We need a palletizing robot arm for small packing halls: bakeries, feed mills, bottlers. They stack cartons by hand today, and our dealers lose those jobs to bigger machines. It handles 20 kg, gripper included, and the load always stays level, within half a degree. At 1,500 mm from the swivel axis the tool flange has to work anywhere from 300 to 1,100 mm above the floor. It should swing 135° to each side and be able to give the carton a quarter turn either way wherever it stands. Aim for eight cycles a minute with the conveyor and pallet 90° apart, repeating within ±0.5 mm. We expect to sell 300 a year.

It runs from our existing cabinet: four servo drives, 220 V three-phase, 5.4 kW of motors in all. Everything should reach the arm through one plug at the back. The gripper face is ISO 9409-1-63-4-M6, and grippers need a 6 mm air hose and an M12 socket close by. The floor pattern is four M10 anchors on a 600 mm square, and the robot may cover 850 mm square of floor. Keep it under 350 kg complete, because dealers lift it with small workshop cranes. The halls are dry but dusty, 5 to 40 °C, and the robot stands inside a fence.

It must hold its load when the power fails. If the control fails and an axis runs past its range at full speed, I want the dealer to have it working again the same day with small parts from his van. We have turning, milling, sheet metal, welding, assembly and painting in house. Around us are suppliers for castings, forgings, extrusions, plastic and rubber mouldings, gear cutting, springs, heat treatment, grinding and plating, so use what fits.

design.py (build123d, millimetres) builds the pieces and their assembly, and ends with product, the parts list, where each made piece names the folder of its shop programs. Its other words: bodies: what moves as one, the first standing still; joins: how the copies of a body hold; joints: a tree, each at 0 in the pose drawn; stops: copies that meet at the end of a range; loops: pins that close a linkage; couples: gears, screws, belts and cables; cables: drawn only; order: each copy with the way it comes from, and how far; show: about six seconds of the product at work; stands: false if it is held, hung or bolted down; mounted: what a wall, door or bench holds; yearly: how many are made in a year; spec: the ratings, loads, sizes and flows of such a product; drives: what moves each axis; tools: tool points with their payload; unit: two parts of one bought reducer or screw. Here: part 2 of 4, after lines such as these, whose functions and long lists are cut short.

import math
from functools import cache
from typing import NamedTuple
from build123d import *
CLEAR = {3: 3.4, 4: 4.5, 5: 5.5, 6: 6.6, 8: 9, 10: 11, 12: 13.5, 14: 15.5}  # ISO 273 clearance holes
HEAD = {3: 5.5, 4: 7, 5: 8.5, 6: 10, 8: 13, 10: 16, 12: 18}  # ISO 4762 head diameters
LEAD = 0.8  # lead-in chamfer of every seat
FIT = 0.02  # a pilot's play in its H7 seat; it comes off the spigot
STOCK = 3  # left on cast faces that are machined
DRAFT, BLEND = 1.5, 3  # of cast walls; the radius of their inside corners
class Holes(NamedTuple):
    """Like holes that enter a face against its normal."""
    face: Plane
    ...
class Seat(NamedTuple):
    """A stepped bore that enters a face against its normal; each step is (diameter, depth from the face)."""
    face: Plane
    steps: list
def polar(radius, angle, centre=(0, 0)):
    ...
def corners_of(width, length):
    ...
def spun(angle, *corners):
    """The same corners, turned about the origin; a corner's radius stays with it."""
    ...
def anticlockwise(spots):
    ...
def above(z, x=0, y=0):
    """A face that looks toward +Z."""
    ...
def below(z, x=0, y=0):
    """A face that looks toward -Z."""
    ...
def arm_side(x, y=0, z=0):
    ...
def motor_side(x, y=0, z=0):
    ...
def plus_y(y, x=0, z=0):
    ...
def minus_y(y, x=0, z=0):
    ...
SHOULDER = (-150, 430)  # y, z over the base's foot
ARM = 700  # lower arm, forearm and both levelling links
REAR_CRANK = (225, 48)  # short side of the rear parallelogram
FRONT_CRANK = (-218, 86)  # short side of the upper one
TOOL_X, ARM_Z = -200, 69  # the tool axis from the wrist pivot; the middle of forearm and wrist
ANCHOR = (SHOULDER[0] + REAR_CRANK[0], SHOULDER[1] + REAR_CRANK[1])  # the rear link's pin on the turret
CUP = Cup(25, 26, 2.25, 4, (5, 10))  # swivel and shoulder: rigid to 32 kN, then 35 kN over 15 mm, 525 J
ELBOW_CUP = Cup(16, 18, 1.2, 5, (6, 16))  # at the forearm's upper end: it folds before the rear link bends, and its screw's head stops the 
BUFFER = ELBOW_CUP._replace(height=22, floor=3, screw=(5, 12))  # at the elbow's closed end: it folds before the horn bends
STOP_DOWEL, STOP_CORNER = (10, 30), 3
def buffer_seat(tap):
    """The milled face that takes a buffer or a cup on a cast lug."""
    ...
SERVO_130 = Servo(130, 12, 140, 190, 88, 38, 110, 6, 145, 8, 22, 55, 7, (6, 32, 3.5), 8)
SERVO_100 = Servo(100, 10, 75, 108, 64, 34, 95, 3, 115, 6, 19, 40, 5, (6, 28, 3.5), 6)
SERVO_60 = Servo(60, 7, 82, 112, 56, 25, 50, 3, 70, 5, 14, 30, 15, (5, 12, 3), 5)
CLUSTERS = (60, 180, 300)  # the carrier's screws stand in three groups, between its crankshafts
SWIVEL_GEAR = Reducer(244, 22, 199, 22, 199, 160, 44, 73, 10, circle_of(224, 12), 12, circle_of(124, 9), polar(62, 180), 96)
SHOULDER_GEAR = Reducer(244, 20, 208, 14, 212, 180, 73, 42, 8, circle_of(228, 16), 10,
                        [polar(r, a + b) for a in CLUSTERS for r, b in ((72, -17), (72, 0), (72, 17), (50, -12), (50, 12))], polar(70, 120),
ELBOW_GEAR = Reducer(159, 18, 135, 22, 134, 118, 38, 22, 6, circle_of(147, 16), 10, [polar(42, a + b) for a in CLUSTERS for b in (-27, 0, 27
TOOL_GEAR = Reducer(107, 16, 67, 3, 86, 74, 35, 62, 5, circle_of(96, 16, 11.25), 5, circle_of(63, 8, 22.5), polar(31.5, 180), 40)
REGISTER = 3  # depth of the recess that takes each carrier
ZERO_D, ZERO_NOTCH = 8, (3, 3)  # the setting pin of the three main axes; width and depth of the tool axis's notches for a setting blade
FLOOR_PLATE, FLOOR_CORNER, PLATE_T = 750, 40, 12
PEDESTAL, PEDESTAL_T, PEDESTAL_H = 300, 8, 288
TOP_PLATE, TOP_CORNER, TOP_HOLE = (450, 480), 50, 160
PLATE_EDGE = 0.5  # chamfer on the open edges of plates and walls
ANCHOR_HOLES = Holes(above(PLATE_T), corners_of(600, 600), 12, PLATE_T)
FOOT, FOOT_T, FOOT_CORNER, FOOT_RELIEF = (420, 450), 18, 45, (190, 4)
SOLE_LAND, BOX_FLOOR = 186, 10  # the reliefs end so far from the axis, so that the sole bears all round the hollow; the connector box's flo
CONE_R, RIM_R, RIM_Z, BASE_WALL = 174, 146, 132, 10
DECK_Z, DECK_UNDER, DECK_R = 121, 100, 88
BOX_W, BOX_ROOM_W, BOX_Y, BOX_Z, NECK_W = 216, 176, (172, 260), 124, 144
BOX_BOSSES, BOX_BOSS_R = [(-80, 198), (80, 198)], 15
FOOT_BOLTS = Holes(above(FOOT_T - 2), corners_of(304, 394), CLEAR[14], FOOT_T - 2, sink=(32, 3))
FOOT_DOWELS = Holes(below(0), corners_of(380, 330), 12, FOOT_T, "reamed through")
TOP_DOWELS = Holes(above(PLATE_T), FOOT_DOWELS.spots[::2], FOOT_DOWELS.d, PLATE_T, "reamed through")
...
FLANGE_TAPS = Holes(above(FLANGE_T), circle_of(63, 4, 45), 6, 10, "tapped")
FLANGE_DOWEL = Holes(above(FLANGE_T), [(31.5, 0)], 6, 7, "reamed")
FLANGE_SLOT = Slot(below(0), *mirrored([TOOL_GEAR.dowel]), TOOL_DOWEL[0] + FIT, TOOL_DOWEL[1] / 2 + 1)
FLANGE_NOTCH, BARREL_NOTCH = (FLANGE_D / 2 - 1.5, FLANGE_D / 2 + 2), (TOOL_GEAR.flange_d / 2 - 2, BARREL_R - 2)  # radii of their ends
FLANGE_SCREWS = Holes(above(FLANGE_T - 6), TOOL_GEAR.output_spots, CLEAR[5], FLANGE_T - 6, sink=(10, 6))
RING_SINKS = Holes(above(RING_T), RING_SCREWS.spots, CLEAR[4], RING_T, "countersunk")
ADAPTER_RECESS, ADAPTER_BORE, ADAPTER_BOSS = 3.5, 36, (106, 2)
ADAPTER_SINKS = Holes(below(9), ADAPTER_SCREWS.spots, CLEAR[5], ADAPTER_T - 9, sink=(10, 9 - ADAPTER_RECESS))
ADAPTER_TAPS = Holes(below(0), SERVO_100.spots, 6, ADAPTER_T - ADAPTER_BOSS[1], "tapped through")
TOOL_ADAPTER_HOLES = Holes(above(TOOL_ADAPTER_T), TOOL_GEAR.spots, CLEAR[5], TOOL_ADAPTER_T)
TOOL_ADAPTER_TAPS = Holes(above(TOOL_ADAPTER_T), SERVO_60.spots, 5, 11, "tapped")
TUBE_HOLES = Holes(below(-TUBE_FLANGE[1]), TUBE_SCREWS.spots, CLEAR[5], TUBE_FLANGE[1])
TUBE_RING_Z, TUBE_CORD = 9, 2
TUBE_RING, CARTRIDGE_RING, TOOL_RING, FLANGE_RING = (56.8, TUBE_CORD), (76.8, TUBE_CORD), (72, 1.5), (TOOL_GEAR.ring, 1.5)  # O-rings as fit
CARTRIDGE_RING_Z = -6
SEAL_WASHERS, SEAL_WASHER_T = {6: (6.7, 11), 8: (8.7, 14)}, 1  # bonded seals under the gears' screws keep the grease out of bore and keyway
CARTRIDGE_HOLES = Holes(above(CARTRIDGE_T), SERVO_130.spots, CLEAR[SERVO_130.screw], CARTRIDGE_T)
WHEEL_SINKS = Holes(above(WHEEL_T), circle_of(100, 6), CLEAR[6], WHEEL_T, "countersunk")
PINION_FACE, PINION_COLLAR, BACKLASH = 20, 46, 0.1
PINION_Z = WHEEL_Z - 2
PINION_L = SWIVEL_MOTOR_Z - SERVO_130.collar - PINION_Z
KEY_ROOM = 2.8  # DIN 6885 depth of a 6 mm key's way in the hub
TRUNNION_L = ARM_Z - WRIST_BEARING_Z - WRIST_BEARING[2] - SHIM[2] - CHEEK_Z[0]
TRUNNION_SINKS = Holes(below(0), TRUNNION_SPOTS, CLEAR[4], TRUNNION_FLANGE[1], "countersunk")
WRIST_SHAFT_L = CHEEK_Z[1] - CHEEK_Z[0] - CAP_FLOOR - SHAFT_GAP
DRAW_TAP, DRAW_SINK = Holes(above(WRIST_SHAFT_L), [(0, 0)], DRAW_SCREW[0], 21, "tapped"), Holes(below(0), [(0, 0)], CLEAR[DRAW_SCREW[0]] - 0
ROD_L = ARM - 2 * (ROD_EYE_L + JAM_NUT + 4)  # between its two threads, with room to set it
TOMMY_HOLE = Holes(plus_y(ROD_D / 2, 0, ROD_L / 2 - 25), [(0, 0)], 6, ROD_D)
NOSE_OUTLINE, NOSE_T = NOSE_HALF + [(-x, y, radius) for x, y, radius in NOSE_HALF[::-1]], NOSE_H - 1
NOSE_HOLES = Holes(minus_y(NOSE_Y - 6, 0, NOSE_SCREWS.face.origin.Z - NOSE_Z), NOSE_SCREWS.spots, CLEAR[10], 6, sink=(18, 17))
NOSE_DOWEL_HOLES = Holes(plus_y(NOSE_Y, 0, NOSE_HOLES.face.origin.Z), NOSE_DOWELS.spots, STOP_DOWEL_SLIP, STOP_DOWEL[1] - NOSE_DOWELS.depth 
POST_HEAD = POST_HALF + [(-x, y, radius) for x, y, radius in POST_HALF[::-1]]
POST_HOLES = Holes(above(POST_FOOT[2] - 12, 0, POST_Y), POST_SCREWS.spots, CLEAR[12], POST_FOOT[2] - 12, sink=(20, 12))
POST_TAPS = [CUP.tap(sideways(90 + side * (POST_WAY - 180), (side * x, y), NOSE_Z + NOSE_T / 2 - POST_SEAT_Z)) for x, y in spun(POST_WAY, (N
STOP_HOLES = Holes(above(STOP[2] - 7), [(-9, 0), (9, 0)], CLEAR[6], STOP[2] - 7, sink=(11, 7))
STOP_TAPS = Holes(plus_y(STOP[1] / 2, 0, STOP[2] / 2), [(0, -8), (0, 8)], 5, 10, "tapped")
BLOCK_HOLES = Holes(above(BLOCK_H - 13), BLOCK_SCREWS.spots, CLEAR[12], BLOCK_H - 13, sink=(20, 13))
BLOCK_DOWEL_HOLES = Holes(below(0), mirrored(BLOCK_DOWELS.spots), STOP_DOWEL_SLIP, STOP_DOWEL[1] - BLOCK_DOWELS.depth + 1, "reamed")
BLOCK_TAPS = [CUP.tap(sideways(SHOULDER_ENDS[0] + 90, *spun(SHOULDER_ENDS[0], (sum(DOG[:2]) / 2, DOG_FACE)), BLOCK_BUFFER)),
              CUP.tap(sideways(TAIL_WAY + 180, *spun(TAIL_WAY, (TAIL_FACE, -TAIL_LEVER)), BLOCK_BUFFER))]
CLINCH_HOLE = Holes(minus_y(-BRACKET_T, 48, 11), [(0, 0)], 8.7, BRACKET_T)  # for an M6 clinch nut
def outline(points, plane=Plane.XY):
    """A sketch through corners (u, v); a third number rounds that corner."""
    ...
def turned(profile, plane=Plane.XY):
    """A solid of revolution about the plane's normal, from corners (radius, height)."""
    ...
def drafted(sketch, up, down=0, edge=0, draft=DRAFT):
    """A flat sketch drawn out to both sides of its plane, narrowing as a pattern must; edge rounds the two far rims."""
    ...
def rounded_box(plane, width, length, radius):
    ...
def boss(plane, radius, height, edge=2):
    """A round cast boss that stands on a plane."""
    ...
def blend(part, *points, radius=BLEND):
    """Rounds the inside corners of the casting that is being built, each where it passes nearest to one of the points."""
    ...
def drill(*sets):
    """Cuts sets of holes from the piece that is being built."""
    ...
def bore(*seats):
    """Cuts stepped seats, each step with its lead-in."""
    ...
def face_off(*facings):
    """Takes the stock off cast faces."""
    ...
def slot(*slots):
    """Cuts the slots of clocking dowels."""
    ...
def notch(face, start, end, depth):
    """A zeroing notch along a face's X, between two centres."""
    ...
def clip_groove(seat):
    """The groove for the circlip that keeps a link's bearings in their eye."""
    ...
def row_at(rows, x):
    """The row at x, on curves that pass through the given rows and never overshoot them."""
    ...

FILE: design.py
def beam(rows, plane, leans=(2, 2), count=16):
    """A smooth beam along the plane's X through rows (x, from, to, half width, two corner radii). The plane is its parting:
    the two faces that cross it fall away to each side by the angles in leans."""
    sections = []
    for k in range(count):
        x, low, high, half, r_low, r_high = row_at(rows, rows[0][0] + (rows[-1][0] - rows[0][0]) * k / (count - 1))
        a, b = (half * math.tan(math.radians(lean)) for lean in leans)
        corners = [(low, 0), (low + a, -half, r_low), (high - b, -half, r_high), (high, 0), (high - b, half, r_high), (low + a, half, r_low)]
        sections.append(outline(corners, Plane(plane.from_local_coords((x, 0, 0)), plane.y_dir, plane.x_dir)))
    with BuildPart() as solid:
        loft(sections)
    return solid.part


def hull(discs, plane=Plane.XY):
    """The outline that a belt would take round discs (u, v, radius), given anticlockwise."""
    ways = [math.degrees(math.atan2(b[1] - a[1], b[0] - a[0]) - math.acos((a[2] - b[2]) / math.dist(a[:2], b[:2]))) for a, b in zip(discs, discs[1:] + discs[:1])]
    with BuildSketch(plane) as sketch:
        with BuildLine():
            for k, disc in enumerate(discs):
                after = discs[(k + 1) % len(discs)]
                CenterArc(disc[:2], disc[2], ways[k - 1], (ways[k] - ways[k - 1]) % 360)
                Line(polar(disc[2], ways[k], disc), polar(after[2], ways[k], after))
        make_face()
    return sketch.sketch


# ---- Castings: each as it is poured, then as it is machined
@cache
def base_room():
    """The hollow under the deck, the connector box with its way in, and the three reliefs in the foot's edge."""
    box_y, box_l = (BOX_Y[0] + BOX_Y[1]) / 2, BOX_Y[1] - BOX_Y[0]
    with BuildPart() as room:
        add(turned([(0, -STOCK), (CONE_R - BASE_WALL + 4, -STOCK), (RIM_R - 4, 102, 8), (DECK_R - 3, 102, 3), (DECK_R - 4, DECK_UNDER - STOCK), (0, DECK_UNDER - STOCK)]))
        add(drafted(rounded_box(above(BOX_FLOOR + 6, 0, box_y - 3), BOX_ROOM_W, box_l - 20, 5), BOX_Z - 14 - BOX_FLOOR, 6, edge=3, draft=1))
        add(drafted(rounded_box(above(BOX_FLOOR + 6, 0, 150), NECK_W - 23, 90, 8), NECK_ROOM_Z - 6 - BOX_FLOOR, 6, edge=5))
        relief = drafted(rounded_box(above(-STOCK, 0, -SOLE_LAND - 50), FOOT_RELIEF[0], 100, 5), FOOT_RELIEF[1] + STOCK, edge=3, draft=10)
        add([relief.rotate(Axis.Z, angle) for angle in (-90, 0, 90)])
    return room.part


@cache
def base_casting():
    box_y, box_l = (BOX_Y[0] + BOX_Y[1]) / 2, BOX_Y[1] - BOX_Y[0]
    with BuildPart() as base:
        add(drafted(rounded_box(above(-STOCK), *FOOT, FOOT_CORNER), FOOT_T + STOCK, edge=3, draft=3))
        add(turned([(0, 10), (CONE_R + 12, 10), (CONE_R + 12, FOOT_T), (CONE_R, FOOT_T, 8), (RIM_R, RIM_Z, 7), (125, RIM_Z, 2), (124, 119, 3),
                    (DECK_R + 1, 119, 2), (DECK_R, DECK_Z + STOCK), (0, DECK_Z + STOCK)]))
        add(drafted(rounded_box(above(-STOCK, 0, box_y + 2), BOX_W, box_l + 5, 7), BOX_Z + STOCK, edge=3, draft=1))
        add(drafted(rounded_box(above(10, 0, 160), NECK_W, 60, 8), NECK_Z - 10, edge=3))
        add([boss(above(BOX_Z - 4, x, y), BOX_BOSS_R, 22 + STOCK) for x, y in BOX_BOSSES])
        add(base_room(), mode=Mode.SUBTRACT)
        blend(base, (0, BOX_Y[0] + 15, BOX_Z), (0, RIM_R - 12, RIM_Z))
    return base.part


def cover_groove(face):
    (length, width, corner), wide = COVER_TRACK, COVER_GROOVE[1]
    with BuildSketch(face) as groove:
        RectangleRounded(length + wide, width + wide, corner + wide / 2)
        RectangleRounded(length - wide, width - wide, corner - wide / 2, mode=Mode.SUBTRACT)
    return groove.sketch


def make_base():
    with BuildPart() as base:
        add(base_casting())
        face_off(BASE_SOLE, DECK_UNDERSIDE, DECK_FACE, POST_FACE, *EYE_FACES, PANEL_FACE)
        bore(BASE_SEAT, TUBE_SEAT)
        for cover in (PANEL_SCREWS, LID_SCREWS):
            extrude(rounded_box(cover.face, *WINDOW, WINDOW_CORNER), -18, mode=Mode.SUBTRACT)
            extrude(cover_groove(cover.face), -COVER_GROOVE[0], mode=Mode.SUBTRACT)
        drill(FOOT_BOLTS, FOOT_DOWELS, CARRIER_SCREWS, TUBE_SCREWS, POST_SCREWS, BASE_ZERO, EYE_HOLES, PANEL_SCREWS, LID_SCREWS, EARTH_SCREW, BASE_DRAIN, BASE_PORT)
        drill(BASE_WAY)
        slot(BASE_SLOT)
    return base.part


def upright_outline(inset, plane, floor):
    """The drum and the wall that slants from it to the turret's body, as seen from the side."""
    r = DRUM_R - inset
    foot = polar(r, 225, SHOULDER)
    with BuildSketch(plane) as sketch:
        with BuildLine():
            CenterArc(SHOULDER, r, 0, 225)
            Polyline(foot, (foot[0] + foot[1] - floor, floor), (SHOULDER[0] + r, floor), (SHOULDER[0] + r, SHOULDER[1]))
        make_face()
    return sketch.sketch


@cache
def turret_outside():
    """Parted through the swivel axis, square to the shoulder's."""
    with BuildPart() as upright:
        add(drafted(upright_outline(-1, Plane.YZ, BRIM_Z + 26), WALL_X[1] - 0.5, 110, draft=1))
        extrude(outline([*SHROUD_EDGE, (-200, 150), (-200, 640)], Plane.XZ), 400, both=True, mode=Mode.SUBTRACT)
        add(turned([(SHROUD_FOOT[0][0], 200), *SHROUD_FOOT, (300, SHROUD_FOOT[1][1]), (300, 200)]), mode=Mode.SUBTRACT)
        with BuildPart(mode=Mode.SUBTRACT):  # the shroud's inside, open to the rear under the motor
            extrude(upright_outline(SHROUD_T, arm_side(WALL_X[0]), BODY_Z - 5), -200)
            extrude(outline([(-110, 204), (0, 204), (0, 440), (-60, 420)], arm_side(WALL_X[0])), -200)
        add(turned([(0, WEB_X), (DRUM_R - 2, WEB_X), (DRUM_R - 2, 60), (DRUM_R - 1, 62), (DRUM_R - 1.3, DRUM_X[1] + STOCK), (0, DRUM_X[1] + STOCK)], arm_side(0, *SHOULDER)))
        add(boss(motor_side(WEB_X + 2, *SHOULDER), 86, WEB_X + 2 - SHOULDER_MOTOR_X + STOCK))
    with BuildPart() as turret:
        add(turned([(0, SKIRT_Z - STOCK), (SKIRT_R, SKIRT_Z - STOCK), (SKIRT_R, BRIM_Z - 1, 2), (BRIM_R, BRIM_Z + 3, 2), (BRIM_R, BRIM_Z + 14, 3),
                    (BODY_R, BRIM_Z + 24, 10), (BODY_R, BODY_Z + 1, 5), (0, BODY_Z + 1)]))
        start, sweep, rise = BRIM_STEP
        revolve(outline([(BODY_R - 6, BRIM_Z + 8), (BRIM_R - 1, BRIM_Z + 8), (BRIM_R - 1, BRIM_Z + 14 + rise, 3), (BODY_R - 6, BRIM_Z + 28 + rise)], Plane.XZ.rotated((0, 0, start))), Axis.Z, sweep)
        extrude(outline([(0, BODY_Z), (160, BODY_Z - 3), (160, 280), (-160, 280), (-160, BODY_Z - 3)], Plane.XZ), 200, both=True, mode=Mode.SUBTRACT)
        split(bisect_by=motor_side(BODY_R + 2))  # the brim is cut away where the lower arm passes
        add(upright.part)
        add(drafted(outline([(-120, 250), *WALL_FOOT, (WALL_REAR, ANCHOR[1] + 22, 30), (0, 540, 25), (-80, 540), (-120, 430)], arm_side(WALL_X[0])), WALL_X[1] - WALL_X[0], draft=3))
        add(boss(arm_side(WALL_X[0], *ANCHOR), ANCHOR_R, ANCHOR_X + LUG_T + STOCK - WALL_X[0]))
        add(drafted(hull([(*polar(reach, STOP_AT[1], SHOULDER), radius) for reach, radius in STOP_EAR], arm_side(WALL_X[0] - 3)), DRUM_X[1] + STOCK - WALL_X[0] + 3, draft=2))
        with BuildPart():  # the pad of the buffer block
            add(drafted(outline(BLOCK_PAD, arm_side(WALL_X[0], *SHOULDER)), BLOCK_X + STOCK - WALL_X[0], draft=2))
            add(turned([(0, DRUM_X[1] + STOCK), (DRUM_R + 2, DRUM_X[1] + STOCK), (DRUM_R + 3, 90), (0, 90)], arm_side(0, *SHOULDER)), mode=Mode.SUBTRACT)
        add(drafted(outline(BLOCK_BACK, arm_side(WALL_X[0] + 1, *SHOULDER)), 0, BLOCK_BACK_T + 1, edge=3, draft=3))
        for y, thickness, edge in RIBS:
            extrude(outline([(WALL_X[0] + 1, edge[0][1]), *edge, (WALL_X[0] + 1, edge[-1][1])], minus_y(y)), thickness / 2, both=True)
        add(boss(above(BODY_Z - 5, *CLIP_POST[:2]), 12, CLIP_POST[2] - BODY_Z + 5))
        add(drafted(outline([(LIFT_LUG[0] - 26, 558), (LIFT_LUG[0] + 26, 558), (LIFT_LUG[0] + 16, 616, 14), (LIFT_LUG[0] - 16, 616, 14)], Plane.YZ), 26, 2, draft=2))
        add(turned([(0, 207), (LOBE_R - 8, 213, 6), (LOBE_R, 226, 10), (LOBE_R, PAD_Z - PAD_T + 2), (0, PAD_Z - PAD_T + 2)], above(0, *PINION)))
        with BuildPart():
            add(drafted(rounded_box(motor_side(PINION[0] + PAD_W / 2, PINION[1], PAD_Z + (STOCK - PAD_T) / 2), PAD_W + 2, PAD_T + STOCK + 5, 2), PAD_W, draft=PAD_DRAFT))
            with Locations((*PINION, PAD_Z)):
                Cylinder(PAD_D / 2, 60, mode=Mode.INTERSECT)
        add(turned([(0, WEB_X + WEB_T), (SHOULDER_GEAR.spigot_d / 2 - 4, WEB_X + WEB_T, 3), (SHOULDER_GEAR.spigot_d / 2 - STOCK, SHOULDER_SEAT_X + STOCK), (SHOULDER_GEAR.flange_d / 2 - 3, SHOULDER_SEAT_X + STOCK, 2),
                    (SHOULDER_GEAR.flange_d / 2 - 2, 80), (0, 80)], arm_side(0, *SHOULDER)), mode=Mode.SUBTRACT)
        for y0, y1, z0, z1 in WINDOWS:
            extrude(rounded_box(arm_side(WALL_X[0] - 1, (y0 + y1) / 2, (z0 + z1) / 2), y1 - y0, z1 - z0, 8), 20, taper=-3, mode=Mode.SUBTRACT)
        blend(turret, *[(WEB_X, *polar(radius, 120, SHOULDER)) for radius in (86, DRUM_R - SHROUD_T)], (WALL_X[1], 0, BODY_Z),
              (PINION[0] - LOBE_R, PINION[1], PAD_Z - PAD_T), (*polar(BODY_R, PINION_ANGLE), BRIM_Z + 25), *[(x, LIFT_LUG[0], SHOULDER[1] + DRUM_R) for x in (-2, 26)])
    return turret.part


@cache
def turret_room():
    """The gear room, open to the reducer's seat."""
    flange, spigot = SWIVEL_GEAR.flange_d / 2 + 1.5 - STOCK, SWIVEL_GEAR.spigot_d / 2 - STOCK
    with BuildPart() as room:
        add(turned([(0, SKIRT_Z - 10), (flange, SKIRT_Z - 10), (flange, SWIVEL_SEAT_Z - STOCK, 2), (spigot, SWIVEL_SEAT_Z - STOCK), (spigot, 196), (BODY_R - 26, 200, 8),
                    (BODY_R - 12, 216, 8), (BODY_R - 12, BODY_Z - 14, 8), (58, BODY_Z - 14, 4), (56, CENTRE_BEARING_Z - STOCK), (0, CENTRE_BEARING_Z - STOCK)]))
        add(turned([(0, 202), (17, 202, 4), (26, 215, 4), (34, 216, 6), (LOBE_R - 12, 226, 6), (LOBE_R - 12, PAD_Z - PAD_T, 5), (0, PAD_Z - PAD_T)], above(0, *PINION)))
    return room.part


@cache
def turret_casting():
    return turret_outside() - turret_room()


def make_turret():
    with BuildPart() as turret:
        add(turret_casting())
        face_off(SKIRT_FACE, CENTRE_FACE, PAD_FACE, DRUM_FACE, *STOP_FACES, MOTOR_FACE, *ANCHOR_FACES, NOSE_FACE, BRACKET_FACE)
        bore(SWIVEL_SEAT, CENTRE_SEAT, PINION_SEAT, SHOULDER_SEAT, SHOULDER_MOTOR_SEAT)
        drill(SWIVEL_SCREWS, PINION_SCREWS, SHOULDER_SCREWS, SHOULDER_MOTOR_SCREWS, STOP_SCREWS, BLOCK_SCREWS, BLOCK_DOWELS, ANCHOR_HOLE, LIFT_HOLE,
              TURRET_ZERO, BRIM_ZERO, NOSE_SCREWS, NOSE_DOWELS, BRACKET_SCREWS, *TURRET_CLIPS, *TURRET_PORTS)
    return turret.part


def crown(point, angle):
    """All that lies outside one of the lower arm's slanted, slightly crowned ends."""
    along = polar(1, angle)
    plane = Plane((point[0], 0, point[1]), (0, 1, 0), (along[0], 0, along[1])).offset(-260)
    with BuildPart() as cut:
        with BuildSketch(plane):
            with BuildLine():
                arc = RadiusArc((-130, -130 ** 2 / 2 / CROWN_R), (130, -130 ** 2 / 2 / CROWN_R), CROWN_R)
                Polyline(arc @ 1, (130, 120), (-130, 120), arc @ 0)
            make_face()
        extrude(amount=520, dir=plane.z_dir)
    return cut.part


def tail_outline():
    """The tail lug as seen along the shoulder axis: a round tip, two flanks, and their sweeps into the hub."""
    apex = (-TAIL_R - TAIL_TIP_R / math.sin(math.radians(TAIL_SLANT)), 0)
    flank = [(*polar(62, TAIL_SLANT, apex), TAIL_BLEND), polar(HUB_R - 1, 143)]
    return outline([(*apex, TAIL_TIP_R), *flank, *[(x, -y, *radius) for x, y, *radius in flank[::-1]]])


@cache
def lower_arm_outside():
    """Parted along its middle; the hubs' stock is coned for draft."""
    with BuildPart() as arm:
        add(beam(LOWER_ROWS, Plane.XZ, (2, 9), 16))
        add([turned([(0, HUB_Z - REGISTER - 8), (HUB_R, HUB_Z - REGISTER - 2), (HUB_R, 232), (0, 232)]),
             turned([(0, KNEE_Z - REGISTER - 7), (KNEE_R, KNEE_Z - REGISTER - 2), (KNEE_R, 228), (0, 228)], above(0, ARM))])
        add([crown(*HUB_SLOPE), crown(*KNEE_SLOPE)], mode=Mode.SUBTRACT)
        add(drafted(outline([(DOG[0], 150), (DOG[0], DOG[3], 4), (DOG[1], DOG[3], 4), (DOG[1], 150)], Plane.XZ), DOG[2], DOG[2], edge=3))
        with BuildPart():
            heel, tip = TAIL_DOG
            add(drafted(outline([(-160, tip), (-heel, tip, 2), (2 - heel, HUB_Z - REGISTER - 1, 6), (-85, HUB_Z - REGISTER - 1), (-85, TAIL_TOP), (-160, TAIL_TOP)], Plane.XZ), 70, 70, draft=1))
            extrude(tail_outline(), 200, mode=Mode.INTERSECT)
        add(drafted(outline([(ARM + x, *rest) for x, *rest in TONGUE], Plane.XZ), TONGUE_W, TONGUE_W, edge=2))
        with BuildPart():
            radius, face, half = KNEE_PAD
            add(drafted(outline([(ARM - radius - 5, face), (ARM - 70, face), (ARM - 70, face + 14), (ARM - radius - 5, face + 14)], Plane.XZ), half, half, draft=1.2))
            with Locations((ARM, 0, face)):
                Cylinder(radius, 60, mode=Mode.INTERSECT)
        with BuildPart():
            add(drafted(outline([(ARM - 40, 136), (ARM + 40, 136), (ARM + 40, 157), (ARM - 40, 157)], Plane.XZ), 0, 120, draft=1))
            extrude(hull([(*KNEE_LUG, 12), (ARM, 55, 30)]), 200, mode=Mode.INTERSECT)
        along, across = SIDE_PAD
        add([drafted(outline([(x - along - 1, 245), (x + along + 1, 245), (x + along, PAD_TOP + 2), (x - along, PAD_TOP + 2)], Plane.XZ), across, across, edge=3) for x in SIDE_PADS])
        blend(arm, (*polar(HUB_R, 30), HUB_Z + 6), (*polar(KNEE_R, 150, (ARM, 0)), KNEE_Z + 12))
        blend(arm, (sum(DOG[:2]) / 2, DOG[2], 142), radius=DOG_ROOT)
    return arm.part


def hub_pockets():
    """Radius, X of the two centres and Z of the cast floor, for the lower arm's two open ends."""
    return [(HUB_POCKET[0], 0, HUB_POCKET[1], HUB_Z + HUB_FLOOR + 2), (KNEE_POCKET[0], ARM - KNEE_POCKET[1], ARM, KNEE_Z + HUB_FLOOR + 2)]


def clip_bosses():
    return [boss(above(floor - 4, x, y), CLIP_BOSS_R, top - floor + 6) for (x, y, top), (*_, floor) in zip(CLIP_BOSSES, hub_pockets())]


@cache
def lower_arm_room():
    with BuildPart() as room:
        add(beam(LOWER_ROOM, Plane.XZ, (2, 9), 12))
        for radius, x0, x1, floor in hub_pockets():
            with BuildPart() as pocket:
                with BuildSketch(above(floor, (x0 + x1) / 2)):
                    SlotCenterToCenter(x1 - x0, 2 * radius)
                extrude(amount=275 - floor)
                fillet(pocket.edges().group_by(Axis.Z)[0], 4)
        add(clip_bosses(), mode=Mode.SUBTRACT)
    return room.part

def make_lower_arm():
    with BuildPart() as arm:
        add(lower_arm_outside())
        add(lower_arm_room(), mode=Mode.SUBTRACT)
        face_off(HUB_FACE, KNEE_FACE, *POCKET_FACES, *PAD_FACES)
        bore(HUB_SEAT, KNEE_SEAT)
        drill(HUB_SCREWS, KNEE_SCREWS, HUB_CLIP, KNEE_CLIP, ARM_EARTH, *ARM_PORTS, *ZERO_HOLES, PAD_HOLES, KNEE_PAD_HOLES)
        slot(HUB_SLOT, KNEE_SLOT)
    return arm.part


@cache
def forearm_outside():
    """Parted along its middle, square to the elbow's axis."""
    start, end, height, stand = FORE_LIP
    lip = [(x, top - height, top + 1, half + stand, 2.5, 2.5) for x, _, top, half, *_ in (row_at(FORE_ROWS, start + (end - start) * k / 6) for k in range(7))]
    low, high = BOSS_Z[0] - STOCK, BOSS_Z[1] + STOCK
    flange, spigot, hub = ELBOW_GEAR.flange_d / 2 + 1 - STOCK, ELBOW_GEAR.spigot_d / 2 - STOCK, PLATE_BEARING[0] / 2 + STOCK
    with BuildPart() as arm:
        add(beam(FORE_ROWS, above(ARM_Z), count=10))
        add(beam(lip, above(ARM_Z), count=6))
        add(turned([(0, low), (BOSS_R - 1, low), (BOSS_R + 0.5, ARM_Z), (BOSS_R - 1, high), (0, high)]))
        add(turned([(0, -NOSE_W / 2 - STOCK), (NOSE_R - 1, -NOSE_W / 2 - STOCK), (NOSE_R + 0.3, 0), (NOSE_R - 1, NOSE_W / 2 + STOCK), (0, NOSE_W / 2 + STOCK)], above(ARM_Z, -ARM)))
        blend(arm, (*polar(BOSS_R, 195), BOSS_Z[0] + 3), (*polar(NOSE_R, -30, (-ARM, 0)), ARM_Z - 35), radius=2)
        add(drafted(outline(HEEL, above(ARM_Z)), HEEL_Z[1] - ARM_Z, ARM_Z - HEEL_Z[0], edge=2, draft=1))
        add([drafted(outline(corners, above(ARM_Z)), top - ARM_Z) for corners, top in ((HORN, HORN_Z), (HORN_ROOT, BOSS_Z[1] - 3))])
        add([drafted(rounded_box(above(ARM_Z, x, top - 5.5), length, 16, 2), FORE_PAD_HALF, FORE_PAD_HALF, draft=FORE_PAD_DRAFT) for x, top, length in FORE_PADS])
        add(turned([(0, -NOSE_W), (NOSE_CAST_BORE / 2 + 2.5, -NOSE_W), (NOSE_CAST_BORE / 2, 0), (NOSE_CAST_BORE / 2 + 2.5, NOSE_W), (0, NOSE_W)], above(ARM_Z, -ARM)), mode=Mode.SUBTRACT)
        add(turned([(0, 78), (spigot - 1, 78, 3), (spigot, ELBOW_SEAT_Z + STOCK), (flange - 1, ELBOW_SEAT_Z + STOCK, 2), (flange, high), (0, high)]), mode=Mode.SUBTRACT)
        add(turned([(0, low), (RECESS[0] + 1, low), (RECESS[0], RECESS[1], 2), (HUB_SHOULDER_D / 2 + 1, RECESS[1], 2), (HUB_SHOULDER_D / 2, PLATE_TOP - STOCK),
                    (hub + 0.5, PLATE_TOP - STOCK), (hub, PLATE_BEARING_Z - STOCK), (0, PLATE_BEARING_Z - STOCK)]), mode=Mode.SUBTRACT)
    return arm.part


@cache
def forearm_room():
    """The hollow, with the side holes that carry its core."""
    rows = [row_at(FORE_ROWS, FORE_ROOM[0] + (FORE_ROOM[1] - FORE_ROOM[0]) * k / 6) for k in range(7)]
    with BuildPart() as room:
        add(beam([(x, low + FORE_WALL, top - FORE_WALL - 1, half - FORE_WALL, 5, 5) for x, low, top, half, *_ in rows], above(ARM_Z), count=7))
        add([turned([(0, -75 * both), (d / 2 + 1 - 2 * both, -75 * both), *[(d / 2 + 1, 0)] * both, (d / 2 - 1, 75), (0, 75)], above(ARM_Z, x, y)) for x, y, d, both in FORE_HOLES])
    return room.part


def make_forearm():
    with BuildPart() as arm:
        add(forearm_outside())
        add(forearm_room(), mode=Mode.SUBTRACT)
        face_off(*BOSS_FACES, *NOSE_FACES, *NOSE_GROOVES, *FORE_PAD_FACES, HEEL_FACE, buffer_seat(HORN_TAP))
        hub = PLATE_BEARING[0] / 2
        add(turned([(0, BOSS_Z[0]), (hub + 10, BOSS_Z[0]), (hub + 10, PLATE_TOP), (hub, PLATE_TOP), (hub, HUB_END + LEAD), (hub - LEAD, HUB_END), (0, HUB_END)]), mode=Mode.SUBTRACT)
        bore(ELBOW_SEAT, ELBOW_SEAL_SEAT, NOSE_SEAT, NOSE_MOUTH)
        drill(ELBOW_SCREWS, ADAPTER_SCREWS, JUNCTION_SCREWS, *FORE_CLIPS, HEEL_CLIP, FORE_ZERO, FORE_PORT, HORN_TAP)
        drill(FORE_WAY)
    return arm.part


@cache
def wrist_casting():
    """Parted through the tool axis; one core forms the barrel's inside and the room between the cheeks."""
    axis, inner = plus_y(0, TOOL_X, ARM_Z), (ARM_Z - CHEEK_GAP / 2, ARM_Z + CHEEK_GAP / 2)
    with BuildPart() as wrist:
        add(turned([(0, BARREL_Y[0] - STOCK - 6), (BARREL_R + 1, BARREL_Y[0] - STOCK), (BARREL_R + 1, -78), (BARREL_R - 1, -76), (BARREL_R - 1, -48), (BARREL_R, -46), (BARREL_R, 84), (0, 84)], axis))
        extrude(outline([*WRIST_EDGE, (160, 130), (160, -38)], Plane((-300, 0, 0), (0, 0, 1), (-1, 0, 0))), -200, mode=Mode.SUBTRACT)
        extrude(outline([(TOOL_X + 14, BARREL_Y[1]), (-100, BARREL_Y[1]), (-100, 100), (TOOL_X + 14, 100)], above(inner[0] - 2)), 120, mode=Mode.SUBTRACT)
        for edge, z, way in ((LOW_CHEEK, inner[1], 1), (HIGH_CHEEK, inner[0], -1)):
            with BuildSketch(above(z), mode=Mode.PRIVATE) as cheek:
                add(outline(CHEEK_EDGE + edge))
                Circle(CHEEK_R)
            band = outline([(TOOL_X - 30, BAND[0]), (BAND_END, BAND[0], 3), (BAND_END, BAND[1], 3), (TOOL_X - 30, BAND[1])], above(z + way * CHEEK_T))
            add(drafted(cheek.sketch, CHEEK_T * (way > 0), CHEEK_T * (way < 0), draft=2) - drafted(band, BAND_DEPTH * (way < 0), BAND_DEPTH * (way > 0), draft=20))
        add(boss(above(inner[0] - 1, *tuple(CHEEK_CLIP.face.origin)[:2]), 10, CHEEK_CLIP.face.origin.Z - inner[0] + 1))
        add(turned([(0, LUG_Z - STOCK), (EAR_R - 1, LUG_Z - STOCK, 2), (EAR_R, EAR_Z, 2), (0, EAR_Z)], above(0, *FRONT_CRANK)))
        extrude(outline([(TOOL_X, BARREL_Y[0] + 1), (-122, BARREL_Y[0] + 1), (SHELF_X[0] + 7, -77), (SHELF_X[0] + 7, SHELF_Y[0]), (SHELF_X[1], SHELF_Y[0]), (SHELF_X[1], SHELF_Y[1]),
                         (SHELF_X[0], SHELF_Y[1]), (SHELF_X[0], -71), (-124, BARREL_Y[0] + 10), (TOOL_X, BARREL_Y[0] + 10)], above(inner[0] - 1)), CHEEK_GAP + 2)
        extrude(outline(CHEEK_WINDOW, above(inner[0] + 8)), -40, taper=-2, mode=Mode.SUBTRACT)
        seat, room = TOOL_GEAR.flange_d / 2 - STOCK, BARREL_R - BARREL_WALL
        add(turned([(0, -130), (seat, -130), (seat, TOOL_MOTOR_Y - STOCK), (BARREL_BORE / 2 - STOCK, TOOL_MOTOR_Y - STOCK), (BARREL_BORE / 2 - STOCK, -64), (room, -64, 4), (room, 60), (0, 60)], axis), mode=Mode.SUBTRACT)
    return wrist.part


def make_wrist():
    with BuildPart() as wrist:
        add(wrist_casting())
        face_off(BARREL_FACE, EAR_FACE)
        bore(TOOL_SEAT, *TRUNNION_SEATS)
        drill(TOOL_SCREWS, EAR_HOLE, *TRUNNION_SCREWS, *OUTLETS, BAND_HOLE, CHEEK_CLIP)
        notch(TOOL_SEAT.face, *BARREL_NOTCH, ZERO_NOTCH[1])
    return wrist.part


def sunk_panels(corners, faces):
    """One shallow recess in each of a web's two faces."""
    recess = drafted(outline(corners, above(faces[0])), PANEL_DEPTH, edge=2, draft=20)
    return [recess, recess.mirror(above(sum(faces) / 2))]


@cache
def elbow_plate_casting():
    middle, half = sum(PLATE_Z) / 2, (PLATE_Z[1] - PLATE_Z[0]) / 2
    hole, top = PLATE_SEAT.steps[1][0] / 2 - STOCK, LUG_T / 2 + STOCK
    lug = [(0, 0), (PLATE_LUG_R + 1, 0), (PLATE_LUG_R + 1, half - 1), (PLATE_LUG_R + half - top, top), (0, top)]
    with BuildPart() as plate:
        add(drafted(hull([(0, 0, PLATE_R + 2), (*REAR_CRANK, PLATE_EAR_R), (0, 14, PLATE_R), (*FRONT_CRANK, PLATE_EAR_R)], above(middle)), half, half, edge=2, draft=3))
        add(turned([(0, middle), (PLATE_R + 0.5, middle), (PLATE_R - 0.5, PLATE_TOP + STOCK), (0, PLATE_TOP + STOCK)]))
        blend(plate, (*polar(PLATE_R, 115), PLATE_Z[1]))
        for pin in (FRONT_CRANK, REAR_CRANK):
            add([turned(lug, face(middle, *pin)) for face in (above, below)])
        for panel in PLATE_PANELS:
            add(sunk_panels([(*corner, 6) for corner in panel], PLATE_Z), mode=Mode.SUBTRACT)
        add(drafted(outline(ANVIL, above(middle)), ANVIL_Z - middle))
        add(turned([(0, 0), (hole + 0.5, 0), (hole, middle), (hole + 1.5, PLATE_TOP + 2 * STOCK), (0, PLATE_TOP + 2 * STOCK)]), mode=Mode.SUBTRACT)
    return plate.part


def make_elbow_plate():
    with BuildPart() as plate:
        add(elbow_plate_casting())
        face_off(PLATE_FACE, *LUG_FACES[0], *LUG_FACES[1], PLATE_MOUTH, buffer_seat(ANVIL_TAP))
        bore(PLATE_SEAT)
        drill(PLATE_PINS, RING_SCREWS, ANVIL_TAP)
    return plate.part


@cache
def rear_link_casting():
    """Bent so that it clears the turret's drum when the arm leans out; a lattice of ribs on both faces."""
    middle, half = sum(LINK_Z) / 2, (LINK_Z[1] - LINK_Z[0]) / 2
    with BuildLine() as spine:
        FilletPolyline((0, 0), LINK_KNEE, (ARM, 0), radius=LINK_BEND_R)
    path = spine.wire()
    beside = lambda s, side: tuple(path @ (s / path.length) + (path % (s / path.length)).rotate(Axis.Z, 90) * side)[:2]
    with BuildPart() as link:
        with BuildSketch(above(middle), mode=Mode.PRIVATE) as web:
            make_face(path.offset_2d(LINK_W / 2).edges())
        add(drafted(web.sketch, half, half, edge=2, draft=3))
        for x in (0, ARM):
            add([boss(above(middle, x), EYE_R + 1, REAR_EYE_Z + EYE_W + STOCK - middle), boss(below(middle, x), EYE_R + 1, middle - REAR_EYE_Z + STOCK)])
        count, panels = int((path.length - 4 * EYE_R) / LATTICE_PITCH) - 1, []
        for k in range(count):
            s, side, long = path.length / 2 + (k - (count - 1) / 2) * LATTICE_PITCH, (-1) ** k * (LINK_W / 2 - LATTICE_RIB), LATTICE_PITCH - LATTICE_RIB * 0.7
            chord = Edge.make_line(beside(s - long, side), beside(s + long, side))
            bow = max(path.distance_to(chord @ 0.5) - abs(side), 0)  # inside the bend a panel's straight side stands back by so much, and leaves the rib whole
            corners = [(*beside(s - long, side - bow), 3.5), (*beside(s + long, side - bow), 3.5), (*beside(s, -side), 3.5)]
            panels += sunk_panels(corners, LINK_Z)
        add(panels, mode=Mode.SUBTRACT)
    return link.part


def make_rear_link():
    with BuildPart() as link:
        add(rear_link_casting())
        face_off(*LINK_FACES[0], *LINK_FACES[1], *map(clip_groove, LINK_SEATS))
        bore(*LINK_SEATS)
    return link.part


# ---- Pieces cut from plate and sheet
def make_floor_plate():
    with BuildPart() as plate:
        extrude(rounded_box(Plane.XY, FLOOR_PLATE, FLOOR_PLATE, FLOOR_CORNER), PLATE_T)
        chamfer(plate.edges().group_by(Axis.Z)[-1], PLATE_EDGE)
        drill(ANCHOR_HOLES)
    return plate.part


def make_pedestal_wall():
    """Four of these stand in a pinwheel; fillet welds."""
    with BuildPart() as wall:
        Box(PEDESTAL - PEDESTAL_T, PEDESTAL_H, PEDESTAL_T, align=Align.MIN)
        chamfer(wall.edges().group_by(Axis.Z)[-1].sort_by(Axis.X)[0], PLATE_EDGE)
    return wall.part


def make_top_plate():
    """Its top and dowel holes are milled and reamed after welding."""
    with BuildPart() as plate:
        extrude(rounded_box(Plane.XY, *TOP_PLATE, TOP_CORNER), PLATE_T)
        chamfer(plate.edges().filter_by(Plane.XY), PLATE_EDGE)
        Hole(TOP_HOLE / 2)
        drill(Holes(above(PLATE_T), FOOT_BOLTS.spots, FOOT_BOLTS.d, PLATE_T), TOP_DOWELS)
    return plate.part


def cover_holes(screws):
    return Holes(above(PANEL_T), screws.spots, CLEAR[screws.d], PANEL_T)


def make_connector_panel():
    with BuildPart() as panel:
        extrude(rounded_box(Plane.XY, *PANEL, PANEL_CORNER), PANEL_T)
        extrude(rounded_box(Plane.XY, *SOCKET_CUT, SOCKET_CORNER), PANEL_T, mode=Mode.SUBTRACT)
        drill(cover_holes(PANEL_SCREWS), SOCKET_SCREWS)
    return panel.part


def make_battery_lid():
    """Comes off with cells and board, and leaves socket and harness alone."""
    with BuildPart() as lid:
        extrude(rounded_box(Plane.XY, *PANEL, PANEL_CORNER), PANEL_T)
        drill(cover_holes(LID_SCREWS), BOARD_SCREWS, CLAMP_SCREWS)
    return lid.part


def make_cell_clamp():
    """A hat-shaped strap that presses the two cells into their foam pad, with a tab at each of their ends."""
    half, end, middle = (CLAMP_INSIDE + CLAMP_T) / 2, (CLAMP_SPAN + CLAMP_T) / 2, CLAMP_T / 2
    with BuildPart() as clamp:
        with BuildLine(Plane.XZ) as path:
            FilletPolyline((-CLAMP_L / 2, middle), (-half, middle), (-half, CLAMP_H + middle), (half, CLAMP_H + middle), (half, middle), (CLAMP_L / 2, middle), radius=1.5 * CLAMP_T)
        with BuildSketch(arm_side(-CLAMP_L / 2, 0, middle)):
            Rectangle(CLAMP_W, CLAMP_T)
        sweep(path=path.line)
        with BuildLine(Plane.YZ) as tabs:
            FilletPolyline((-end, CLAMP_H - CLAMP_TAB[1]), (-end, CLAMP_H + middle), (end, CLAMP_H + middle), (end, CLAMP_H - CLAMP_TAB[1]), radius=1.5 * CLAMP_T)
        with BuildSketch(above(CLAMP_H - CLAMP_TAB[1], 0, -end)):
            Rectangle(CLAMP_TAB[0], CLAMP_T)
        sweep(path=tabs.line)
        drill(Holes(above(CLAMP_T), CLAMP_SCREWS.spots, CLEAR[3], CLAMP_T))
    return clamp.part


def make_battery_board():
    with BuildPart() as board:
        extrude(rounded_box(Plane.XY, *BOARD, BOARD_CORNER), BOARD_T)
        drill(Holes(above(BOARD_T), BOARD_SPOTS, 3.2, BOARD_T))
    return board.part


def make_cable_bracket():
    """Its foot lies on the turret's wall; its arm carries the clip from which the harness loop hangs."""
    foot, arm, width = BRACKET
    t = BRACKET_T
    with BuildPart() as bracket:
        extrude(outline([(0, foot), (0, -t, 2 * t), (arm, -t), (arm, 0), (t, 0, t), (t, foot)]), width / 2, both=True)
        drill(Holes(arm_side(t), BRACKET_SCREWS.spots, CLEAR[6], t), CLINCH_HOLE)
    return bracket.part


def make_clamp_ring():
    """Holds the elbow plate's bearing by its split outer ring."""
    with BuildPart() as ring:
        with BuildSketch():
            Circle(PLATE_R)
            Circle(RING_BORE / 2, mode=Mode.SUBTRACT)
        extrude(amount=RING_T)
        drill(RING_SINKS)
    return ring.part


def cluster(gear):
    """The spots of one of a carrier's three clusters, turned on to +X."""
    return spun(-CLUSTERS[0], *gear.output_spots[:len(gear.output_spots) // len(CLUSTERS)])


def pressure_plate(gear):
    """Blackened, and laid on a bare, milled floor: no paint lies in the screws' grip. It is sprayed once they are tight."""
    with BuildPart() as plate:
        extrude(hull([(*spot, PRESSURE_EDGE) for spot in anticlockwise(cluster(gear))]), PRESSURE_T, dir=(0, 0, 1))
        drill(Holes(above(PRESSURE_T), cluster(gear), CLEAR[gear.output_screw], PRESSURE_T))
    return plate.part


def make_hub_pressure_plate():
    return pressure_plate(SHOULDER_GEAR)


def make_knee_pressure_plate():
    return pressure_plate(ELBOW_GEAR)


# ---- Turned pieces. A profile is (radius, height) corners, the outside from the bottom up, then the inside from the top down
def ring_profile(inner, outer, height, edge=0.5):
    r, R = inner / 2, outer / 2
    return [(R - edge, 0), (R, edge), (R, height - edge), (R - edge, height)], [(r + edge, height), (r, height - edge), (r, edge), (r + edge, 0)]


def cable_tube_profile():
    r, top, (flange, t) = (TUBE_D - FIT) / 2, TUBE_TOP - DECK_UNDER, TUBE_FLANGE
    deep, wide = 0.8 * TUBE_CORD, 1.4 * TUBE_CORD
    return ([(flange / 2 - 0.5, -t), (flange / 2, 0.5 - t), (flange / 2, 0), (r, 0), (r, TUBE_RING_Z - wide / 2), (r - deep, TUBE_RING_Z - wide / 2),
             (r - deep, TUBE_RING_Z + wide / 2), (r, TUBE_RING_Z + wide / 2), (r, top - 3), (r - 1, top)],
            [(TUBE_BORE / 2 + 1.5, top), (TUBE_BORE / 2, top - 1.5), (TUBE_BORE / 2, 1.5 - t), (TUBE_BORE / 2 + 1.5, -t)])


def make_cable_tube():
    with BuildPart() as tube:
        revolve(outline(sum(cable_tube_profile(), []), Plane.XZ), Axis.Z)
        drill(TUBE_HOLES)
    return tube.part


def tube_bush_profile():
    r, R, collar, t = BUSH_BORE / 2, (TUBE_BORE + BUSH_GRIP) / 2, TUBE_D / 2 - 1, BUSH_COLLAR
    return [(R - 0.5, -BUSH_L), (R, 1.5 - BUSH_L), (R, 0), (collar, 0), (collar, t)], [(r, t, t), (r, 1 - BUSH_L), (r + 0.5, -BUSH_L)]


def make_tube_bush():
    with BuildPart() as bush:
        revolve(outline(sum(tube_bush_profile(), []), Plane.XZ), Axis.Z)
    return bush.part


def gear_outline(teeth):
    """Involute teeth, 20 degrees, 2.25 modules deep, with one tooth on +X."""
    pitch, pressure = MODULE * teeth / 2, math.radians(20)
    base, tip, root = pitch * math.cos(pressure), pitch + MODULE, pitch - 1.25 * MODULE
    involute = lambda angle: math.tan(angle) - angle
    half = lambda r: math.degrees((math.pi * MODULE / 2 - BACKLASH) / (2 * pitch) + involute(pressure) - involute(math.acos(min(base / r, 1))))
    start = max(base, root + 0.35 * MODULE)
    edges = []
    for k in range(teeth):
        middle, foot = 360 * k / teeth, half(start) + math.degrees(0.25 * MODULE / root)
        for side in (-1, 1):
            edges.append(Edge.make_three_point_arc(*[polar(r, middle + side * half(r)) for r in (start, (start + tip) / 2, tip)]))
            edges.append(Edge.make_line(polar(root, middle + side * foot), polar(start, middle + side * half(start))))
        edges.append(Edge.make_line(polar(tip, middle - half(tip)), polar(tip, middle + half(tip))))
        edges.append(Edge.make_line(polar(root, middle + foot), polar(root, middle + 360 / teeth - foot)))
    return Face(Wire(edges))


def make_swivel_wheel():
    with BuildPart() as wheel:
        extrude(gear_outline(WHEEL_TEETH), WHEEL_T, dir=(0, 0, 1))
        bore(Seat(below(0), [(WHEEL_BORE, WHEEL_T + 1)]))
        drill(WHEEL_SINKS)
    return wheel.part


def pinion_profile():
    tip, collar, journal, land, r = MODULE * (PINION_TEETH + 2) / 2, PINION_COLLAR / 2, PINION_BEARING[0] / 2 + 0.005, PINION_SEAL[0] / 2, SERVO_130.shaft_d / 2
    seat = PINION_BEARING_Z - PINION_Z
    end = seat + PINION_BEARING[2]
    return ([(tip, 0), (tip, PINION_FACE), (collar, PINION_FACE), (collar, seat), (journal, seat), (journal, end - LEAD), (journal - LEAD, end), (land, end), (land, PINION_L - 3), (land - 1, PINION_L)],
            [(r + LEAD, PINION_L), (r, PINION_L - LEAD), (r, 0)])


def make_swivel_pinion():
    """It runs in a bearing of its own, 18 from the mesh, which takes the tooth force off the motor's shaft."""
    outside, inside = pinion_profile()
    with BuildPart() as pinion:
        revolve(outline([(PINION_COLLAR / 2, 0), *outside[3:], *inside], Plane.XZ), Axis.Z)
        with BuildSketch() as teeth:
            add(gear_outline(PINION_TEETH))
            Circle(PINION_COLLAR / 2 - 1, mode=Mode.SUBTRACT)
        extrude(amount=PINION_FACE, dir=(0, 0, 1))
        Box(SERVO_130.shaft_d / 2 + KEY_ROOM, SERVO_130.key[0], PINION_L, align=(Align.MIN, Align.CENTER, Align.MIN), mode=Mode.SUBTRACT)
    return pinion.part


def pinion_cartridge_profile():
    nose, pilot, flange, t, end = CARTRIDGE_NOSE / 2, (CARTRIDGE_D - FIT) / 2, PAD_D / 2, CARTRIDGE_T, PINION_BEARING_Z - PAD_Z
    bearing, seal, r, motor, floor = PINION_BEARING[1] / 2, PINION_SEAL[1] / 2, PINION_SEAL[0] / 2 + 4, SERVO_130.spigot_d / 2, CARTRIDGE_T - SERVO_130.spigot - 0.5
    step, root, wide = end + PINION_BEARING[2] + 1, CARTRIDGE_RING[0] / 2, 1.4 * TUBE_CORD
    return ([(nose - 1, end), (nose, end + 1), (nose, -PAD_T - 8), (pilot, -PAD_T - 1), (pilot, CARTRIDGE_RING_Z - wide / 2), (root, CARTRIDGE_RING_Z - wide / 2), (root, CARTRIDGE_RING_Z + wide / 2),
             (pilot, CARTRIDGE_RING_Z + wide / 2), (pilot, 0), (flange - t * math.tan(math.radians(DRAFT)), 0), (flange, t)],
            [(motor + LEAD, t), (motor, t - LEAD), (motor, floor), (r, floor), (r, step + PINION_SEAL[2] + 1), (seal, step + PINION_SEAL[2] + 1), (seal, step + LEAD), (seal + LEAD, step),
             (bearing, step), (bearing, end + LEAD), (bearing + LEAD, end)])


def make_pinion_cartridge():
    """A turned casting. It centres the motor, and brings the pinion's bearing and lip seal down to the teeth. The motor's four screws clamp its flange to the turret's pad."""
    with BuildPart() as cartridge:
        revolve(outline(sum(pinion_cartridge_profile(), []), Plane.XZ), Axis.Z)
        extrude(outline(corners_of(PAD_W, PAD_W), below(CARTRIDGE_T)), 100, taper=DRAFT, mode=Mode.INTERSECT)
        drill(CARTRIDGE_HOLES)
    return cartridge.part


def elbow_adapter_profile():
    R, pilot, (boss_d, boss_t), top = ADAPTER_D / 2, (ARM_SEAL[1] - FIT) / 2, ADAPTER_BOSS, ADAPTER_T + REGISTER
    r, seat = ADAPTER_BORE / 2, SERVO_100.spigot_d / 2
    return ([(R - 0.5, 0), (R, 0.5), (R, ADAPTER_T - boss_t), (boss_d / 2, ADAPTER_T - boss_t), (boss_d / 2, ADAPTER_T), (pilot, ADAPTER_T), (pilot, top - LEAD), (pilot - LEAD, top)],
            [(r, top), (r, ADAPTER_RECESS), (seat, ADAPTER_RECESS), (seat, LEAD), (seat + LEAD, 0)])

def make_elbow_adapter():
    """Carries the elbow motor, and clamps the inner ring of the elbow plate's bearing."""
    with BuildPart() as adapter:
        revolve(outline(sum(elbow_adapter_profile(), []), Plane.XZ), Axis.Z)
        drill(ADAPTER_SINKS, ADAPTER_TAPS)
    return adapter.part


def tool_adapter_profile():
    top, motor, seal, r, gear = TOOL_ADAPTER_T, SERVO_60.spigot_d / 2, TOOL_SEAL[1] / 2, TOOL_SEAL[0] / 2 + 2, TOOL_GEAR.spigot_d / 2
    floor = top - ADAPTER_RECESS
    return (ring_profile(0, TOOL_GEAR.flange_d - FIT, top, LEAD)[0],
            [(motor + LEAD, top), (motor, top - LEAD), (motor, floor), (seal + LEAD, floor), (seal, floor - LEAD), (seal, floor - 8), (r, floor - 8),
             (r, ADAPTER_RECESS), (gear, ADAPTER_RECESS), (gear, LEAD), (gear + LEAD, 0)])


def make_tool_adapter():
    with BuildPart() as adapter:
        revolve(outline(sum(tool_adapter_profile(), []), Plane.XZ), Axis.Z)
        drill(TOOL_ADAPTER_HOLES, TOOL_ADAPTER_TAPS)
    return adapter.part


def tool_flange_profile():
    R, pilot, spigot, step = FLANGE_D / 2, (TOOL_GEAR.bore / 2 - FIT) / 2, (FLANGE_SPIGOT[0] - FIT) / 2, FLANGE_T - FLANGE_SPIGOT[1]
    return [(0, -REGISTER), (pilot - LEAD, -REGISTER), (pilot, LEAD - REGISTER), (pilot, 0), (R - 1, 0), (R, 1), (R, step - 0.5), (R - 0.5, step), (spigot, step),
            (spigot, FLANGE_T - LEAD), (spigot - LEAD, FLANGE_T), (0, FLANGE_T)]


def make_tool_flange():
    with BuildPart() as flange:
        revolve(outline(tool_flange_profile(), Plane.XZ), Axis.Z)
        bore(FLANGE_RECESS)
        drill(FLANGE_SCREWS, FLANGE_TAPS, FLANGE_DOWEL)
        slot(FLANGE_SLOT)
        notch(above(FLANGE_T), *FLANGE_NOTCH, FLANGE_T)
    return flange.part


def link_pin_profile():
    r, (head, t), (d, pitch, length) = (PIN_D - 0.01) / 2, PIN_HEAD, PIN_THREAD
    end, root = -PIN_GRIP + 3, d / 2 - 0.8 * pitch
    return [(0, -PIN_GRIP - length), (d / 2 - 1.2, -PIN_GRIP - length), (d / 2, -PIN_GRIP - length + 1.2), (d / 2, end - 3), (root, end - 3), (root, end),
            (d / 2, end), (r, end + LEAD), (r, 0), (head / 2, 0), (head / 2, t - 0.5), (head / 2 - 0.5, t), (0, t)]


def make_link_pin():
    with BuildPart() as pin:
        revolve(outline(link_pin_profile(), Plane.XZ), Axis.Z)
        drill(Holes(above(PIN_HEAD[1]), [(0, 0)], PIN_SOCKET[0], PIN_SOCKET[1] + 2, "blind"))
        extrude(hexagon(above(PIN_HEAD[1]), PIN_SOCKET[0]), -PIN_SOCKET[1], mode=Mode.SUBTRACT)  # a key holds the pin while its nut is tightened
    return pin.part


def pivot_spacer_profile():
    return ring_profile(PIN_D + 0.1, PIVOT_SHOULDER, SPACER_T, 0.3)


def make_pivot_spacer():
    with BuildPart() as spacer:
        revolve(outline(sum(pivot_spacer_profile(), []), Plane.XZ), Axis.Z)
    return spacer.part


def pivot_cap_profile():
    disc, hub = CAP_T - EYE_SHOULDER - 1, PIVOT_SHOULDER / 2
    return [(CAP_D / 2 - 1.5, 0), (CAP_D / 2, 1.5), (CAP_D / 2, disc), (hub, disc), (hub, CAP_T - 0.3), (hub - 0.3, CAP_T)], ring_profile(PIN_D + 0.1, CAP_D, CAP_T, 0.3)[1]


def make_pivot_cap():
    """Clamps the bearings' inner rings and shields the eye."""
    with BuildPart() as cap:
        revolve(outline(sum(pivot_cap_profile(), []), Plane.XZ), Axis.Z)
    return cap.part


def trunnion_profile(length):
    """The flange and the sleeve that wrist shaft and wrist cap share; the sleeve lies in the cheek and runs in the lip seal."""
    (d, t), sleeve = TRUNNION_FLANGE, (ARM_SEAL[0] - FIT) / 2
    return [(0, 0), (d / 2 - 0.5, 0), (d / 2, 0.5), (d / 2, t), (sleeve, t), (sleeve, length - 2), (sleeve - LEAD, length)]


def wrist_shaft_profile():
    r, shoulder = WRIST_SHAFT_D / 2, TRUNNION_L + SHIM[2]
    return trunnion_profile(shoulder) + [(r, shoulder), (r, WRIST_SHAFT_L - 1), (r - 1, WRIST_SHAFT_L), (0, WRIST_SHAFT_L)]


def make_wrist_shaft():
    """One screw draws the cap on to it, and clamps both cones and their spacer against its shoulder: the fork has no part in the preload."""
    with BuildPart() as shaft:
        revolve(outline(wrist_shaft_profile(), Plane.XZ), Axis.Z)
        drill(TRUNNION_SINKS, DRAW_TAP)
    return shaft.part


def wrist_cap_profile():
    r = WRIST_BEARING[0] / 2
    return trunnion_profile(TRUNNION_L), [(r + LEAD, TRUNNION_L), (r, TRUNNION_L - LEAD), (r, CAP_FLOOR), (0, CAP_FLOOR)]


def make_wrist_cap():
    with BuildPart() as cap:
        revolve(outline(sum(wrist_cap_profile(), []), Plane.XZ), Axis.Z)
        drill(TRUNNION_SINKS, DRAW_SINK)
    return cap.part


def wrist_spacer_profile():
    (d, length), collar = CONE_SPACER, WRIST_BEARING[1] / 2 - 0.5
    outside, inside = ring_profile(WRIST_BEARING[0] + 0.2, d, length, 0.3)
    return [*outside[:2], (d / 2, length / 2 - 5), (collar, length / 2 - 5), (collar, length / 2 + 5), (d / 2, length / 2 + 5), *outside[2:]], inside


def make_wrist_spacer():
    """Faced to 0.02 under the gap that is measured between its cones, which is their preload. Its collar centres it in the forearm until the shaft passes."""
    with BuildPart() as spacer:
        revolve(outline(sum(wrist_spacer_profile(), []), Plane.XZ), Axis.Z)
    return spacer.part


def cup_profile(cup):
    R, r, hole = cup.d / 2, cup.d / 2 - cup.wall, CLEAR[cup.screw[0]] / 2
    return [(R, 0), (R, cup.height)], [(r, cup.height), (r, cup.floor), (hole, cup.floor), (hole, 0)]


def stop_cup(cup):
    with BuildPart() as stop:
        revolve(outline(sum(cup_profile(cup), []), Plane.XZ), Axis.Z)
    return stop.part


def make_crush_cup():
    return stop_cup(CUP)


def make_elbow_cup():
    return stop_cup(ELBOW_CUP)


def make_buffer():
    return stop_cup(BUFFER)


def rod_end_profile(pitch):
    d, length, start = ROD_THREAD_D, ROD_THREAD_L, ROD_L / 2
    root = d / 2 - 0.8 * pitch
    return [(ROD_D / 2, start - 1), (ROD_D / 2 - 1, start), (root, start), (root, start + 3), (d / 2, start + 3), (d / 2, start + length - 1.2), (d / 2 - 1.2, start + length), (0, start + length)]


def make_upper_rod():
    """It is turned by a tommy bar until the flange is level, and locked by the jam nuts."""
    rear, front = map(rod_end_profile, ROD_PITCHES)
    with BuildPart() as rod:
        revolve(outline([(r, -z) for r, z in front[::-1]] + rear, Plane.XZ), Axis.Z)
        drill(TOMMY_HOLE)
    return rod.part


def rod_eye(tap):
    """Turned along X as a ball on a shank; two flats and the bore are milled."""
    neck = ROD_EYE_D / 2
    with BuildPart() as eye:
        with BuildSketch():
            with BuildLine():
                ball = RadiusArc((-EYE_R, 0), (0, EYE_R), EYE_R)
                shoulder = RadiusArc((0, EYE_R), (math.sqrt(EYE_R ** 2 - neck ** 2), neck), EYE_R)
                Polyline(shoulder @ 1, (ROD_EYE_L - 1, neck), (ROD_EYE_L, neck - 1), (ROD_EYE_L, 0), ball @ 0)
            make_face()
        revolve(axis=Axis.X)
        Box(200, 200, EYE_W, mode=Mode.INTERSECT)
        bore(ROD_SEAT)
        face_off(clip_groove(ROD_SEAT))
        drill(tap)
    return eye.part


def make_rear_rod_eye():
    return rod_eye(ROD_TAPS[0])


def make_front_rod_eye():
    return rod_eye(ROD_TAPS[1])


# ---- Milled stops
def make_swivel_stop():
    """Screwed and dowelled to the turret's skirt; its nose meets the cups on the base's post."""
    with BuildPart() as stop:
        extrude(outline(NOSE_OUTLINE), NOSE_T)
        drill(NOSE_HOLES, NOSE_DOWEL_HOLES)
    return stop.part


def make_stop_post():
    """Its foot fills the base's slot, which takes the blow; the wedge turns each cup square to the nose."""
    with BuildPart() as post:
        extrude(rounded_box(above(0, 0, POST_Y), POST_FOOT[0] - POST_PLAY, POST_FOOT[1], POST_CORNER), POST_FOOT[2])
        extrude(outline(POST_HEAD), POST_H)
        drill(POST_HOLES, *POST_TAPS)
    return post.part


def make_shoulder_stop():
    with BuildPart() as stop:
        extrude(rounded_box(Plane.XY, *STOP[:2], STOP_CORNER), STOP[2])
        drill(STOP_HOLES, STOP_TAPS)
    return stop.part


def make_buffer_block():
    """Ends the shoulder's travel both ways; two hardened dowels take the blow."""
    with BuildPart() as block:
        extrude(outline(BLOCK), BLOCK_H)
        drill(BLOCK_HOLES, BLOCK_DOWEL_HOLES, *BLOCK_TAPS)
    return block.part


# ---- Standard parts
def hexagon(plane, across_flats):
    with BuildSketch(plane) as sketch:
        RegularPolygon(across_flats / 2, 6, major_radius=False)
    return sketch.sketch


KEY_SIZE = {3: 2.5, 4: 3, 5: 4, 6: 5, 8: 6, 10: 8, 12: 10}


def make_cap_screw(d, length):
    """ISO 4762"""
    r, head, tip = d / 2, HEAD[d] / 2, min(0.12 * d, 0.6)
    with BuildPart() as screw:
        add(turned([(0, -length), (r - tip, -length), (r, tip - length), (r, 0), (head, 0), (head, 0.9 * d), (head - 0.1 * d, d), (0, d)]))
        extrude(hexagon(above(d), KEY_SIZE[d]), -0.55 * d, mode=Mode.SUBTRACT)
    return screw.part


def make_countersunk_screw(d, length):
    """ISO 10642"""
    with BuildPart() as screw:
        add(turned([(0, -length), (d / 2 - 0.4, -length), (d / 2, 0.4 - length), (d / 2, -0.62 * d), (1.12 * d, 0), (0, 0)]))
        extrude(hexagon(Plane.XY, KEY_SIZE[max(size for size in KEY_SIZE if size < d)]), -0.45 * d, mode=Mode.SUBTRACT)
    return screw.part


def make_nut(d, across_flats, height):
    with BuildPart() as nut:
        extrude(hexagon(Plane.XY, across_flats), height)
        flat, corner = across_flats / 2, across_flats / math.sqrt(3) + 0.01
        add(turned([(d / 2, 0), (flat, 0), (corner, 0.8 * (corner - flat)), (corner, height - 0.8 * (corner - flat)), (flat, height), (d / 2, height)]), mode=Mode.INTERSECT)
    return nut.part


def make_foot_bolt():
    """ISO 4017 M14 x 45"""
    with BuildPart() as bolt:
        add(make_nut(10, 21, 8.8))
        add(turned([(0, -45), (6.4, -45), (7, -44.4), (7, 8.8), (0, 8.8)]))
    return bolt.part


def make_washer(inner, outer, thickness):
    with BuildPart() as washer:
        add(turned([(inner / 2, 0), (outer / 2, 0), (outer / 2, thickness), (inner / 2, thickness)]))
    return washer.part


def make_seal_washer(d):
    """As fitted, with its rubber lip squeezed level with its steel ring."""
    return make_washer(*SEAL_WASHERS[d], SEAL_WASHER_T)


def make_dowel(d, length, edge=0.8):
    with BuildPart() as dowel:
        Cylinder(d / 2, length, align=(Align.CENTER, Align.CENTER, Align.MIN))
        chamfer(dowel.edges().filter_by(GeomType.CIRCLE), edge)
    return dowel.part


def make_anchor():
    """The wedge end, in the concrete, is left off"""
    with BuildPart() as stud:
        add(turned([(0, -45), (4.4, -45), (5, -44.4), (5, 0), (0, 0)]))
    return stud.part


def make_key(width, length):
    with BuildPart() as key:
        with BuildSketch():
            SlotOverall(length, width)
        extrude(amount=width)
    return key.part
